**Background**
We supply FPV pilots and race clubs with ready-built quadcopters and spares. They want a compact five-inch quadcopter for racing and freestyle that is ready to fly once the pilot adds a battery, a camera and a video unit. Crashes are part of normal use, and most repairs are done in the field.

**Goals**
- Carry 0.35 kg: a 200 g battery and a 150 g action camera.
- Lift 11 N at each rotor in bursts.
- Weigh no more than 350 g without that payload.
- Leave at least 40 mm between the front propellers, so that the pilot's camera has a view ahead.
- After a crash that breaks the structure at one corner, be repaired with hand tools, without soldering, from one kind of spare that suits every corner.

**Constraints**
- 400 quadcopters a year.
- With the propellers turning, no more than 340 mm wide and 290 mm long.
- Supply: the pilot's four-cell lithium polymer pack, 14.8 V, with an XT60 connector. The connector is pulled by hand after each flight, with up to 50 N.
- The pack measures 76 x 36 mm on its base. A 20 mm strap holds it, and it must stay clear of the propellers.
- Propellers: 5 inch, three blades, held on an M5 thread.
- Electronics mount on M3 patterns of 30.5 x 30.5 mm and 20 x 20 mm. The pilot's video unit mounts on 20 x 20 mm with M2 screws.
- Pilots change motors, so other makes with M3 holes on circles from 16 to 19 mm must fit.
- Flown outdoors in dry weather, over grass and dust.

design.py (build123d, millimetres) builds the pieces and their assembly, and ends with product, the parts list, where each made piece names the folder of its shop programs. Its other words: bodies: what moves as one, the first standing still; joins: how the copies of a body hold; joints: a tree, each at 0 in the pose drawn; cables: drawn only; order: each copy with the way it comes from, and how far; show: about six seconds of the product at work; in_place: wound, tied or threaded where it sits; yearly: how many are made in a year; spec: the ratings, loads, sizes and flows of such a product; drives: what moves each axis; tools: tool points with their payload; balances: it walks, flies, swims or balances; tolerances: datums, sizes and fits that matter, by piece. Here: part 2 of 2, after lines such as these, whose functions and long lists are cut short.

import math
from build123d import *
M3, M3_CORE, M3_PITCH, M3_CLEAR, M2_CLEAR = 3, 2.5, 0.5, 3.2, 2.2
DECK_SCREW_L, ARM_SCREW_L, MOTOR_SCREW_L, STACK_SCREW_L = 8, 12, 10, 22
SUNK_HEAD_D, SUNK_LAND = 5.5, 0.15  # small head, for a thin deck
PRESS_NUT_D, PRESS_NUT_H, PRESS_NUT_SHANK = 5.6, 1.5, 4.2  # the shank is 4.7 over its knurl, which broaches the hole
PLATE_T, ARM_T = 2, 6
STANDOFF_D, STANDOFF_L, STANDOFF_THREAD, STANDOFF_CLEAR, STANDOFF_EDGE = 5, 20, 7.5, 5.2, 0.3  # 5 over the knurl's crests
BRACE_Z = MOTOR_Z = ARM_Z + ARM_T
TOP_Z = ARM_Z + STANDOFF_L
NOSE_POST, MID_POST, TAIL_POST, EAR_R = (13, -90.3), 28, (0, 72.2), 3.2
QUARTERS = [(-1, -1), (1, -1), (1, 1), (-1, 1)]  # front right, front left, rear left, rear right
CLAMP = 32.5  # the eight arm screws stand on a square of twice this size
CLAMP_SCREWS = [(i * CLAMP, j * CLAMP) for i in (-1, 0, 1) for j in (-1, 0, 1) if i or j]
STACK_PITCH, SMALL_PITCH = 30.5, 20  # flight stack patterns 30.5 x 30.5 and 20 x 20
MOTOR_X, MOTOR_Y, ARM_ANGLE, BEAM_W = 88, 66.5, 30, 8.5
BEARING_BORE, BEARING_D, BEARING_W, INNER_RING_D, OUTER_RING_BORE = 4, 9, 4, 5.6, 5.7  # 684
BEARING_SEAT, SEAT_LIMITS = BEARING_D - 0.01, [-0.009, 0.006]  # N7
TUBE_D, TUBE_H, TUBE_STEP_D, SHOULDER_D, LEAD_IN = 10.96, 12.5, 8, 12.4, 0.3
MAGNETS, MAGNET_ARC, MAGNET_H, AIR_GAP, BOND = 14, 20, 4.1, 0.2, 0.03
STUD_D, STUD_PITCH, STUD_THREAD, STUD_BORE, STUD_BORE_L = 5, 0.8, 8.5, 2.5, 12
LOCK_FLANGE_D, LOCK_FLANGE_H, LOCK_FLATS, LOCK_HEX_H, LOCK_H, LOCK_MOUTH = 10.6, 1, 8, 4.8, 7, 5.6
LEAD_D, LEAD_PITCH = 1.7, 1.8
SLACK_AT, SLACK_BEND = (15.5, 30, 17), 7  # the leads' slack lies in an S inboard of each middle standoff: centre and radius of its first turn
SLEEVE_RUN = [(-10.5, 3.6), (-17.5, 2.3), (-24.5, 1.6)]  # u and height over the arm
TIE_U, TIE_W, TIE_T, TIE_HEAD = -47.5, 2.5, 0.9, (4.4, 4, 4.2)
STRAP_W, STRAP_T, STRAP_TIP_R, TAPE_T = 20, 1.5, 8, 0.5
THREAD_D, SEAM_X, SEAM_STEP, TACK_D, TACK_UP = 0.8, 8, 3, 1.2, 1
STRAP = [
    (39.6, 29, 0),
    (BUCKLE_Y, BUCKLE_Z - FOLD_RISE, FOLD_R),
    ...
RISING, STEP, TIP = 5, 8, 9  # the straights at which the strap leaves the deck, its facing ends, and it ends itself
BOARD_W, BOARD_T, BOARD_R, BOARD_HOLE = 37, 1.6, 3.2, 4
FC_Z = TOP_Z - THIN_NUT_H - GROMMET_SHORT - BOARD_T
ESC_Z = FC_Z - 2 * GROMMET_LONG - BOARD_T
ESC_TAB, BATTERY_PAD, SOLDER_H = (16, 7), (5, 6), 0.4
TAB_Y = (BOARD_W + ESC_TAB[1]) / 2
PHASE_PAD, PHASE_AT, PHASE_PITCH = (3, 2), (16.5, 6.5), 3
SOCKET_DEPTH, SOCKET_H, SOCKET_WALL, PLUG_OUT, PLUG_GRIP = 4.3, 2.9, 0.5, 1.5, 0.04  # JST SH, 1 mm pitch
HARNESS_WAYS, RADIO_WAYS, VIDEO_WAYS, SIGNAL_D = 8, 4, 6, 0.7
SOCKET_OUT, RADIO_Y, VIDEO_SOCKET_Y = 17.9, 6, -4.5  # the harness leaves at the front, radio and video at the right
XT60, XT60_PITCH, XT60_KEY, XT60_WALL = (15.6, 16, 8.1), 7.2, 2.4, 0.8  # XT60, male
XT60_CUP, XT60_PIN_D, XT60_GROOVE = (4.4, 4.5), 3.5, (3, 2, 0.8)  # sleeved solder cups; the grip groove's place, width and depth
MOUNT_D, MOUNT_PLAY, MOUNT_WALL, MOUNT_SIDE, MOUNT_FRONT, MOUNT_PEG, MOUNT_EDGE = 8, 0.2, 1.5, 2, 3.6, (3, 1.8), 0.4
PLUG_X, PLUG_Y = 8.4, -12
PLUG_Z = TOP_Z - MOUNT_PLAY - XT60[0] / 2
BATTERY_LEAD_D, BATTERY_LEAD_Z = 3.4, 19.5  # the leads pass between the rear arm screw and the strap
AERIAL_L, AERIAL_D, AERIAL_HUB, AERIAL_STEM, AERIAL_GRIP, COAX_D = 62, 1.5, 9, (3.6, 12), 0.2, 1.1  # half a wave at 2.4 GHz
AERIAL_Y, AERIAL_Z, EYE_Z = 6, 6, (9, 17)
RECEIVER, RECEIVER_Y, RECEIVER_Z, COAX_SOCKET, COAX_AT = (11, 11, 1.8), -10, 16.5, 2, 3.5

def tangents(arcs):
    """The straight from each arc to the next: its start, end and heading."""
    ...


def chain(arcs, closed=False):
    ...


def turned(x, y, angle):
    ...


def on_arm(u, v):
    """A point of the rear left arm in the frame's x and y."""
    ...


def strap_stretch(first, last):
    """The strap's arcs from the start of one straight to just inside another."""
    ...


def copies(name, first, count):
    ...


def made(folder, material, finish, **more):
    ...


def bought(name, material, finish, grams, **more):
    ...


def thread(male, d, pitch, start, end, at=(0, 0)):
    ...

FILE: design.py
def motor_lead(sx, sy, k):
    """From the winding through sleeve and tie, then in an S inboard of the middle standoff and down to a pad under the speed controller.

    The S is slack enough to lift the top deck 60 mm with the leads on.
    """
    v, inward = (k - 1) * LEAD_PITCH, turned(-1, 0, ARM_ANGLE)
    pad_y, pad_z = PHASE_AT[1] + (k - 1) * PHASE_PITCH, ESC_Z - SOLDER_H - LEAD_D / 2
    (slack_x, slack_y, slack_z), bend = SLACK_AT, SLACK_BEND + v
    back_bend = (slack_y - bend - pad_y) / 2
    way = [
        *[((*on_arm(u, v), MOTOR_Z + z), (*inward, slope)) for (u, z), slope in zip(SLEEVE_RUN, (-0.2, -0.15, -0.07))],
        ((*on_arm(-33, v), MOTOR_Z + LEAD_D / 2 + 0.05), (*inward, 0)),
        ((*on_arm(TIE_U, v), MOTOR_Z + LEAD_D / 2), (*inward, 0)),
        ((34.5, 38.8 + v, 15.6), (-1, -0.2, 0.25)),
    ]
    for angle in range(90, 271, 45):
        x, y = turned(bend, 0, angle)
        way.append(((slack_x + x, slack_y + y, slack_z), (*turned(0, 1, angle), 0)))
    for angle, drop, slope in ((45, 0.15, 2.2), (0, 0.55, 2.8), (-45, 0.9, 1.5), (-90, 1, 0)):
        x, y = turned(back_bend, 0, angle)
        way.append(((slack_x + x, pad_y + back_bend + y, slack_z + drop * (pad_z - slack_z)), (*turned(0, -back_bend, angle), -slope)))
    return cable(LEAD_D, "black rubber", [((sx * x, sy * y, z), (sx * dx, sy * dy, dz)) for (x, y, z), (dx, dy, dz) in way])


def cable(d, finish, way):
    return {"d": d, "finish": finish, "through": [["frame", list(point), list(heading)] for point, heading in way]}


def battery_lead(side, finish):
    """From the battery tab, high over the brace and its screw, to the plug in the tail mount."""
    x, z = side * XT60_PITCH / 2, ESC_Z + BOARD_T + SOLDER_H + BATTERY_LEAD_D / 2
    cup, swing = (PLUG_X, TAIL_POST[1] + PLUG_Y - XT60_CUP[1], PLUG_Z + side * XT60_PITCH / 2), max(-x, 0) / 3
    return cable(BATTERY_LEAD_D, finish, [((x, TAB_Y, z), BACK), ((x + swing, CLAMP + 2, BATTERY_LEAD_Z - swing / 2), (swing / 5, 1, -swing / 20)), (cup, BACK)])


def harness():
    """The flat lead from the flight controller's plug round to the speed controller's."""
    y, upper, lower = -SOCKET_OUT - PLUG_OUT, FC_Z - SOCKET_H / 2, ESC_Z - SOCKET_H / 2
    return [cable(SIGNAL_D, "black rubber", [
        ((pin, y, upper), FORWARD), ((pin, y - (upper - lower) / 2 - 0.5, (upper + lower) / 2), DOWN), ((pin, y, lower), BACK)])
        for pin in (k - (HARNESS_WAYS - 1) / 2 for k in range(HARNESS_WAYS))]


def radio_lead():
    """Out at the right, back over the motor leads, and on to the receiver's pads."""
    x, pads = -SOCKET_OUT - PLUG_OUT, (MOUNT_SIDE - RECEIVER[2] - SIGNAL_D / 2, TAIL_POST[1] + RECEIVER_Y - RECEIVER[1] / 2 + 1)
    return [cable(SIGNAL_D, "black rubber", [
        ((x, RADIO_Y + pin, FC_Z - SOCKET_H / 2), (-1, 0, 0)), ((x - 4 + pin, RADIO_Y + 4, 20), (0, 1, 0.2)), ((x - 3 + pin, MID_POST, 21), (0.2, 1, 0)),
        ((-10 + 0.7 * pin, 45, 18 + 0.7 * pin), (0.7, 1, -0.3)), ((*pads, RECEIVER_Z - 2.5 + pin), BACK)])
        for pin in (k - (RADIO_WAYS - 1) / 2 for k in range(RADIO_WAYS))]


def aerial_lead():
    """Coax from the aerial's stem round the tail mount to the receiver's socket."""
    y, socket_z = TAIL_POST[1], RECEIVER_Z + COAX_AT
    return cable(COAX_D, "black rubber", [
        ((0, y + AERIAL_Y, AERIAL_Z + AERIAL_STEM[1]), UP), ((-3.5, y + 4.5, 22), (-1, -0.8, 0)), ((-5.5, y - 1, 21), (0, -1, -0.2)),
        ((MOUNT_SIDE - RECEIVER[2] - COAX_SOCKET / 2, y + RECEIVER_Y - COAX_AT + COAX_SOCKET / 2, socket_z), (0.2, -1, 0))])


def seam(arcs, lift, tip=False):
    """Points along one edge of the strap, this far from its middle line; at the tip they run round to the middle."""
    face = Wire(chain([(y, z, r + lift) for y, z, r in arcs]).edges())
    straight, radius = face.length - STRAP_TIP_R * tip, STRAP_TIP_R - (STRAP_W / 2 - SEAM_X)
    count = round(straight / SEAM_STEP)
    out = [(straight * k / count, SEAM_X, 0) for k in range(count + 1)]
    out += [(straight + radius * math.sin(turn), SEAM_X - radius * (1 - math.cos(turn)), turn) for turn in (math.pi / 4, math.pi / 2) if tip]
    return [((x, *tuple(face @ (along / face.length))[:2]), (-math.sin(turn), *tuple((face % (along / face.length)) * math.cos(turn))[:2])) for along, x, turn in out]


def strap_seams():
    """The thread that holds the tapes: along both edges of the facing and of the sewn eye, and round the tail."""
    facing, lift = strap_stretch(RISING, STEP), (STRAP_T + THREAD_D) / 2
    eye = [(*tuple(tangents(STRAP)[1][0])[:2], 0), (*tuple(tangents(STRAP)[1][1])[:2], 0)]
    edges = [seam(facing, lift + TAPE_T), seam(eye, lift), seam(facing[-1:] + STRAP[TIP:], lift, tip=True)]
    backs = [[((-x, y, z), (dx, -dy, -dz)) for (x, y, z), (dx, dy, dz) in edge[::-1]] for edge in edges]
    return [cable(THREAD_D, "red", way) for way in (*edges[:2], *backs[:2], edges[2] + backs[2])]


def bar_tack():
    """The stitching across the strap that closes the eye round the buckle."""
    start, end, _ = tangents([(y, z, r + (STRAP_T + TACK_D) / 2) for y, z, r in STRAP[1:3]])[0]
    point = end + (start - end).normalized() * TACK_UP
    return cable(TACK_D, "red", [((x, point.X, point.Y), (1, 0, 0)) for x in (-STRAP_W / 2, STRAP_W / 2)])


def magnets(n):
    """Seven of each pole, which alternate round the bell."""
    return [name for pole in ("north", "south") for name in copies(f"Magnet {pole}", MAGNETS // 2 * (n - 1) + 1, MAGNETS // 2)]


def motor_steps(n):
    """Bearings and stator go on the base, shaft, ring and magnets into the cap; the clip holds the two together."""
    return {"group": f"motor {n}", "steps": [
        {"put": [f"Motor base-{n}"]},
        {"put": [f"Bearing outer ring-{2 * n - 1}", f"Bearing inner ring-{2 * n - 1}"], "from": DOWN, "travel": 10},
        {"put": [f"Bearing outer ring-{2 * n}", f"Bearing inner ring-{2 * n}"], "from": UP, "travel": 10},
        {"put": [f"Stator core-{n}", f"Stator winding-{n}", f"Lead sleeve-{n}"], "from": UP, "travel": 20},
        {"group": f"bell {n}", "steps": [
            {"put": [f"Bell cap-{n}"]},
            {"put": [f"Motor shaft-{n}"], "from": DOWN, "travel": 25},
            {"put": [f"Rotor ring-{n}"], "from": DOWN, "travel": 20},
            {"put": magnets(n), "from": DOWN, "travel": 20},
            {"put": [f"Balancing putty-{n}"], "in_place": "poured"},  # the bell is spun on a balancer and trimmed to G6.3, 0.03 g mm
        ]},
        {"put": [f"@bell {n}"], "from": UP, "travel": 20},  # the oiled journal slides through both bearings, with no press
        {"put": [f"Shaft shim-{n}"], "from": DOWN, "travel": 5},
        {"put": [f"Shaft clip-{n}"], "from": [-1, 0, 0], "travel": 20},
    ]}


UP, DOWN, FORWARD, BACK, RIGHT = [0, 0, 1], [0, 0, -1], [0, -1, 0], [0, 1, 0], [-1, 0, 0]
ROTORS = ["front right", "front left", "rear left", "rear right"]
PROPELLERS = ["Propeller CW-1", "Propeller CCW-1", "Propeller CW-2", "Propeller CCW-2"]
SENSES = [-1, 1, -1, 1]
# A rotor lifts 1.7 N to hover with the payload (9,800 rpm, 6 A), 7 N at its rated current and 11 N at its peak (25,000 rpm).
KV, VOLTS, RATED_AMPS, PEAK_AMPS, THRUST = 2410, 14.8, 20, 33, 11
TORQUE_PER_AMP = 60 / (2 * math.pi * KV)
CARBON, RED, SMOKE, LAMINATE = "#262628 plastic", "#e0142c anodised", "#45484c clear", "phenolic laminate"
STATOR = "wound brushless motor stator 2604, 12 slots, 2410 KV, 16.8 V 33 A, with leads"
STRAP_UNIT = "battery strap 20 x 225, rubbered aramid, hook and loop, steel buckle"
CARBON_STOCK = "3K twill carbon and epoxy laminate"

product = {
    "name": "FPV quadcopter, 5 inch compact frame",
    "yearly": 400,
    "pieces": {
        "Bottom plate": made("bottom_plate", LAMINATE, CARBON),
        "Arm": made("arm", LAMINATE, CARBON),
        "Brace plate": made("brace_plate", LAMINATE, CARBON),
        "Top plate": made("top_plate", LAMINATE, CARBON),
        "Tail mount": made("tail_mount", "PA12", "black plastic"),
        "Pack stop": made("pack_stop", "PA12", "black plastic"),
        "Motor base": made("motor_base", "aluminium 7075-T6", RED),
        "Bell cap": made("bell_cap", "aluminium 7075-T6", RED),
        "Rotor ring": made("rotor_ring", "mild steel S235", "blackened steel"),
        "Motor shaft": made("motor_shaft", "stainless steel 420", "stainless steel"),
        "Flight controller": made("flight_controller", "FR4", "black plastic"),
        # Deck, arm and motor screws and the clamp nuts go on with medium threadlocker; the four screws in the pack stops go in dry.
        "Deck screw": {"bought": f"ISO4762 M3x{DECK_SCREW_L}", "finish": "blackened steel"},
        "Arm screw": {"bought": f"ISO4762 M3x{ARM_SCREW_L}", "finish": "blackened steel"},
        "Motor screw": {"bought": f"ISO7380 M3x{MOTOR_SCREW_L}", "finish": "blackened steel"},
        "Stack screw": bought(f"countersunk socket screw M3 x {STACK_SCREW_L}, small head {SUNK_HEAD_D}", "steel", "blackened steel", 1.1,
                              threads=[thread(True, M3, M3_PITCH, -PLATE_T + 0.5, -STACK_SCREW_L)]),
        "Clamp nut": {"bought": "ISO4035 M3", "finish": "blackened steel"},
        "Stack nut": {"bought": "ISO10511 M3", "finish": "blackened steel"},
        "Standoff": bought(f"knurled aluminium standoff M3 x {STANDOFF_L}, {STANDOFF_D} over the knurl, tapped at both ends", "aluminium", "black anodised", 0.7,
                           threads=[thread(False, M3, M3_PITCH, 0, STANDOFF_THREAD), thread(False, M3, M3_PITCH, STANDOFF_L, STANDOFF_L - STANDOFF_THREAD)]),
        "Propeller CW": bought("propeller 5 x 4.3, three blades, clockwise, bore 5, balanced", "PC", SMOKE, 3.8),
        "Propeller CCW": bought("propeller 5 x 4.3, three blades, anticlockwise, bore 5, balanced", "PC", SMOKE, 3.8),
        "Press nut": bought("broaching press nut M3, knurled shank", "steel", "blackened steel", 0.3, threads=[thread(False, M3, M3_PITCH, PRESS_NUT_H, -PRESS_NUT_H)]),
        "Propeller nut": bought("flanged nylon-insert lock nut M5, low", "steel", "#6b665e steel", 1.5, threads=[thread(False, STUD_D, STUD_PITCH, 0, LOCK_H - 0.6)]),
        "Stator core": bought(STATOR, "electrical steel", "dark grey paint", 7.6),
        "Stator winding": bought(STATOR, "copper", "copper", 3.8),
        "Lead sleeve": bought(STATOR, "rubber", "black rubber", 0.2),
        "Magnet north": bought("arc magnet N52H, 4.8 x 4.1 x 1.2, radial, north pole inside", "neodymium", "nickel", 0.18),
        "Magnet south": bought("arc magnet N52H, 4.8 x 4.1 x 1.2, radial, south pole inside", "neodymium", "nickel", 0.18),
        "Balancing putty": bought("two-part epoxy resin putty, for balancing", "epoxy resin", "blue plastic", 0.004),
        "Bearing outer ring": {"bought": "BEARING 684"},
        "Bearing inner ring": {"bought": "BEARING 684"},
        "Shaft shim": bought("brass shim washer 4 x 5.4 x 0.3", "brass", "brass", 0.03),
        "Shaft clip": {"bought": "DIN6799 3.2"},
        "Cable tie": bought("cable tie 2.5 x 100, nylon, 80 N", "pa66", "black plastic", 0.2, flexible=True),
        "Battery strap": bought(STRAP_UNIT, "fabric", "black fabric", 3, flexible=True),
        "Strap facing": bought(STRAP_UNIT, "fabric", "#33322f fabric", 0.8, flexible=True),
        "Loop tape": bought(STRAP_UNIT, "fabric", "black fabric", 0.5, flexible=True),
        "Hook tape": bought(STRAP_UNIT, "fabric", "black fabric", 0.3, flexible=True),
        "Buckle": bought(STRAP_UNIT, "stainless steel", "stainless steel", 2.4),
        "Speed controller": bought("four-in-one brushless speed controller 4 x 45 A, 11.1 to 25.2 V, current sensor, 5 V 3 A output, 30.5 x 30.5", "FR4", "black plastic", 12),
        "Grommet": bought("silicone stack grommet M3, for a 4 mm hole, 6.6 high before it is squeezed", "silicone", "black rubber", 0.12),
        "Harness socket": bought("JST SH socket, 8 way, side entry", "nylon", "white plastic", 0.15),
        "Harness plug": bought("JST SH plug, 8 way, keyed", "nylon", "white plastic", 0.1),
        "Radio socket": bought("JST SH socket, 4 way, side entry", "nylon", "white plastic", 0.1),
        "Radio plug": bought("JST SH plug, 4 way, keyed", "nylon", "white plastic", 0.05),
        "Video socket": bought("JST SH socket, 6 way, side entry", "nylon", "white plastic", 0.12),
        "Capacitor bed": bought("polyurethane adhesive for electronic parts", "polyurethane", "black plastic", 0.1),
        "Capacitor": bought("electrolytic capacitor 470 uF 35 V, low ESR, 8 x 20", "aluminium", "black plastic", 2),
        "Battery plug": bought("XT60 battery plug, male, 60 A, with grip grooves", "nylon", "black plastic", 3.5),
        "Receiver": bought("radio receiver module 2.4 GHz, 5 V 0.1 A, U.FL socket, on foam tape", "FR4", "black plastic", 0.5),
        "Aerial": bought("T dipole aerial 2.4 GHz, with coax and U.FL plug", "rubber", "black rubber", 0.7),
    },
    "tolerances": {"Motor base": {"features": [{"at": [BEARING_SEAT / 2, 0, z], "size": SEAT_LIMITS} for z in (BEARING_W / 2, TUBE_H - BEARING_W / 2)]}},
    "bodies": {
        "frame": ["Bottom plate-1"],
        **{f"{name} rotor": [
            f"Bell cap-{n}", f"Rotor ring-{n}", f"Motor shaft-{n}", f"Shaft shim-{n}", f"Shaft clip-{n}", f"Propeller nut-{n}", PROPELLERS[n - 1],
            f"Balancing putty-{n}", *copies("Bearing inner ring", 2 * n - 1, 2), *magnets(n)] for n, name in enumerate(ROTORS, 1)},
    },
    "joins": [
        *[[nut, "Brace plate-1", "press"] for nut in copies("Press nut", 1, len(CLAMP_SCREWS))],
        *[join for n in range(1, 5) for join in (
            [f"Stator core-{n}", f"Motor base-{n}", "glue"],
            [f"Motor shaft-{n}", f"Bell cap-{n}", "press"],
            [f"Rotor ring-{n}", f"Bell cap-{n}", "press"],
            [f"Rotor ring-{n}", f"Bell cap-{n}", "glue"],  # pressed home with retaining compound
            [f"Balancing putty-{n}", f"Bell cap-{n}", "glue"],
            [f"Cable tie-{n}", f"Arm-{n}", "tie"],
            *[[ring, f"Motor base-{n}", "press"] for ring in copies("Bearing outer ring", 2 * n - 1, 2)],
            *[[magnet, f"Rotor ring-{n}", "glue"] for magnet in magnets(n)])],
        ["Battery strap-1", "Top plate-1", "tie"],  # threaded through two slots and its buckle, and closed by hook and loop
        ["Harness socket-1", "Flight controller-1", "solder"],
        ["Harness socket-2", "Speed controller-1", "solder"],
        ["Radio socket-1", "Flight controller-1", "solder"],
        ["Video socket-1", "Flight controller-1", "solder"],
        ["Capacitor-1", "Speed controller-1", "solder"],
        ["Capacitor bed-1", "Speed controller-1", "glue"],
        ["Capacitor bed-1", "Capacitor-1", "glue"],
        ["Harness plug-1", "Harness socket-1", "press"],
        ["Harness plug-2", "Harness socket-2", "press"],
        ["Radio plug-1", "Radio socket-1", "press"],
        ["Receiver-1", "Tail mount-1", "glue"],  # double-sided foam tape
        ["Aerial-1", "Tail mount-1", "press"],
    ],
    "joints": [{"name": name, "type": "hinge", "on": "frame", "moves": f"{name} rotor", "at": [sx * MOTOR_X, sy * MOTOR_Y, MOTOR_Z], "axis": UP}
               for name, (sx, sy) in zip(ROTORS, QUARTERS)],
    # Direct drives; the speed is that without a propeller.
    "drives": [{"joint": name, "by": [f"Stator core-{n}", f"Rotor ring-{n}"], "rated": round(RATED_AMPS * TORQUE_PER_AMP, 3),
                "peak": round(PEAK_AMPS * TORQUE_PER_AMP, 3), "speed": round(6 * KV * VOLTS), "brake": False} for n, name in enumerate(ROTORS, 1)],
    "tools": [{"on": "Top plate-1", "at": [0, 0, TOP_Z + PLATE_T], "payload_kg": 0.35}],  # estimate: battery and action camera
    "balances": True,
    # Battery rail: the pilot's four-cell lithium polymer pack, 14.8 V, through the XT60 plug and two 14 AWG leads to the speed controller,
    #   with 470 uF across its pads; 8 A in a hover, 60 A steady, 132 A for seconds. It has no fuse: the flight controller watches volts and amps,
    #   reports them to the radio, the goggles and the buzzer pads, and cuts the total back to 60 A after a burst.
    #   Pulling the plug at the tail cuts everything; in flight the radio's arming switch or a lost link stops the motors.
    # Motors: channels 1 to 4 of the speed controller, 45 A each, by three 20 AWG leads a motor. They are sensorless and have no brakes.
    # 5 V rail: the speed controller's regulator, 3 A, through the eight-way harness to the flight controller, and on to the receiver and the 5 V pads.
    #   It meets the USB socket's 5 V behind one Schottky diode each, so that neither source feeds the other.
    #   The harness also carries the four motor signals, battery voltage and the current sensor's output.
    # 3.3 V rail: the flight controller's regulator, 0.6 A, for its processor and the gyroscope on SPI1.
    # Video: the six-way socket gives the pilot's digital camera unit battery voltage, 0.7 A, and USART2, which carries the on-screen display.
    "cables": [
        *[motor_lead(sx, sy, k) for sx, sy in QUARTERS for k in range(3)],
        battery_lead(1, "red rubber"),
        battery_lead(-1, "black rubber"),
        *harness(),
        *radio_lead(),
        aerial_lead(),
        *strap_seams(),
        bar_tack(),
    ],
    "order": [
        {"put": ["Bottom plate-1"]},
        {"put": copies("Standoff", 1, 7), "from": UP, "travel": 10},
        {"put": copies("Deck screw", 1, 7), "from": DOWN, "travel": 15},
        *[{"put": [arm], "from": UP, "travel": 25} for arm in copies("Arm", 1, 4)],
        {"group": "brace", "steps": [{"put": ["Brace plate-1"]}, {"put": copies("Press nut", 1, 8), "from": UP, "travel": 5}]},
        {"put": ["@brace"], "from": UP, "travel": 20},
        {"put": copies("Arm screw", 1, 8), "from": DOWN, "travel": 20},
        *[step for n in range(1, 5) for step in (motor_steps(n), {"put": [f"@motor {n}"], "from": UP, "travel": 10})],
        {"put": copies("Motor screw", 1, 16), "from": DOWN, "travel": 15},
        {"group": "top deck", "steps": [
            {"put": ["Top plate-1"]},
            {"put": copies("Pack stop", 1, 2), "from": UP, "travel": 15},
            {"put": copies("Motor screw", 17, 4), "from": DOWN, "travel": 15},
            {"put": ["Buckle-1"], "from": UP, "travel": 10},  # it comes sewn to the strap
            {"put": ["Battery strap-1", "Strap facing-1", "Loop tape-1", "Hook tape-1"], "in_place": "threaded"},
            {"put": copies("Stack screw", 1, 4), "from": UP, "travel": 45},
            {"put": copies("Clamp nut", 1, 4), "from": DOWN, "travel": 25},
            {"group": "flight controller", "steps": [
                {"put": ["Flight controller-1"]},
                {"put": ["Harness socket-1", "Radio socket-1", "Video socket-1"], "from": DOWN, "travel": 5},
                {"put": copies("Grommet", 1, 4), "from": UP, "travel": 10},
            ]},
            {"put": ["@flight controller"], "from": DOWN, "travel": 25},
            # The capacitor and the plug's two leads are soldered to the speed controller on the bench.
            {"group": "speed controller", "steps": [
                {"put": ["Speed controller-1"]},
                {"put": ["Harness socket-2"], "from": DOWN, "travel": 5},
                {"put": ["Capacitor-1"], "from": DOWN, "travel": 5},
                {"put": ["Capacitor bed-1"], "in_place": "poured"},
                {"put": copies("Grommet", 5, 4), "from": DOWN, "travel": 10},
            ]},
            {"put": ["@speed controller"], "from": DOWN, "travel": 20},
            {"put": copies("Stack nut", 1, 4), "from": DOWN, "travel": 10},  # each squeezes its two grommets by 1 mm in all
            {"group": "tail", "steps": [
                {"put": ["Tail mount-1"]},
                {"put": ["Receiver-1"], "from": RIGHT, "travel": 10},
                {"put": ["Aerial-1"], "from": DOWN, "travel": 15},
                {"put": ["Battery plug-1"], "from": UP, "travel": 20},
            ]},
            {"put": ["@tail"], "from": DOWN, "travel": 5},
            {"put": ["Harness plug-1", "Harness plug-2"], "from": FORWARD, "travel": 6},
            {"put": ["Radio plug-1"], "from": RIGHT, "travel": 6},
        ]},
        {"put": ["@top deck"], "from": UP, "travel": 40},
        {"put": copies("Deck screw", 8, 7), "from": UP, "travel": 15},

        # The frame is turned over, the twelve motor leads are soldered through its open belly, and then they are tied down.
        {"put": copies("Cable tie", 1, 4), "in_place": "tied"},
        {"put": PROPELLERS, "from": UP, "travel": 20},
        {"put": copies("Propeller nut", 1, 4), "from": UP, "travel": 10},
    ],
    "show": [{"move": {name: sense * turns * 360 for name, sense in zip(ROTORS, SENSES)}, "seconds": seconds, "steady": True} for turns, seconds in ((1, 2), (4, 2), (10, 2))],
    "spec": {
        "grams": 335,
        "volts": VOLTS,
        "mates": [["Top plate-1", f"holes {STACK_PITCH}"], ["Top plate-1", f"holes {SMALL_PITCH}"], ["Motor shaft-1", f"M{STUD_D}"]],
        "loads": [{"on": cap, "newtons": THRUST, "way": UP} for cap in copies("Bell cap", 1, 4)],
    },
}
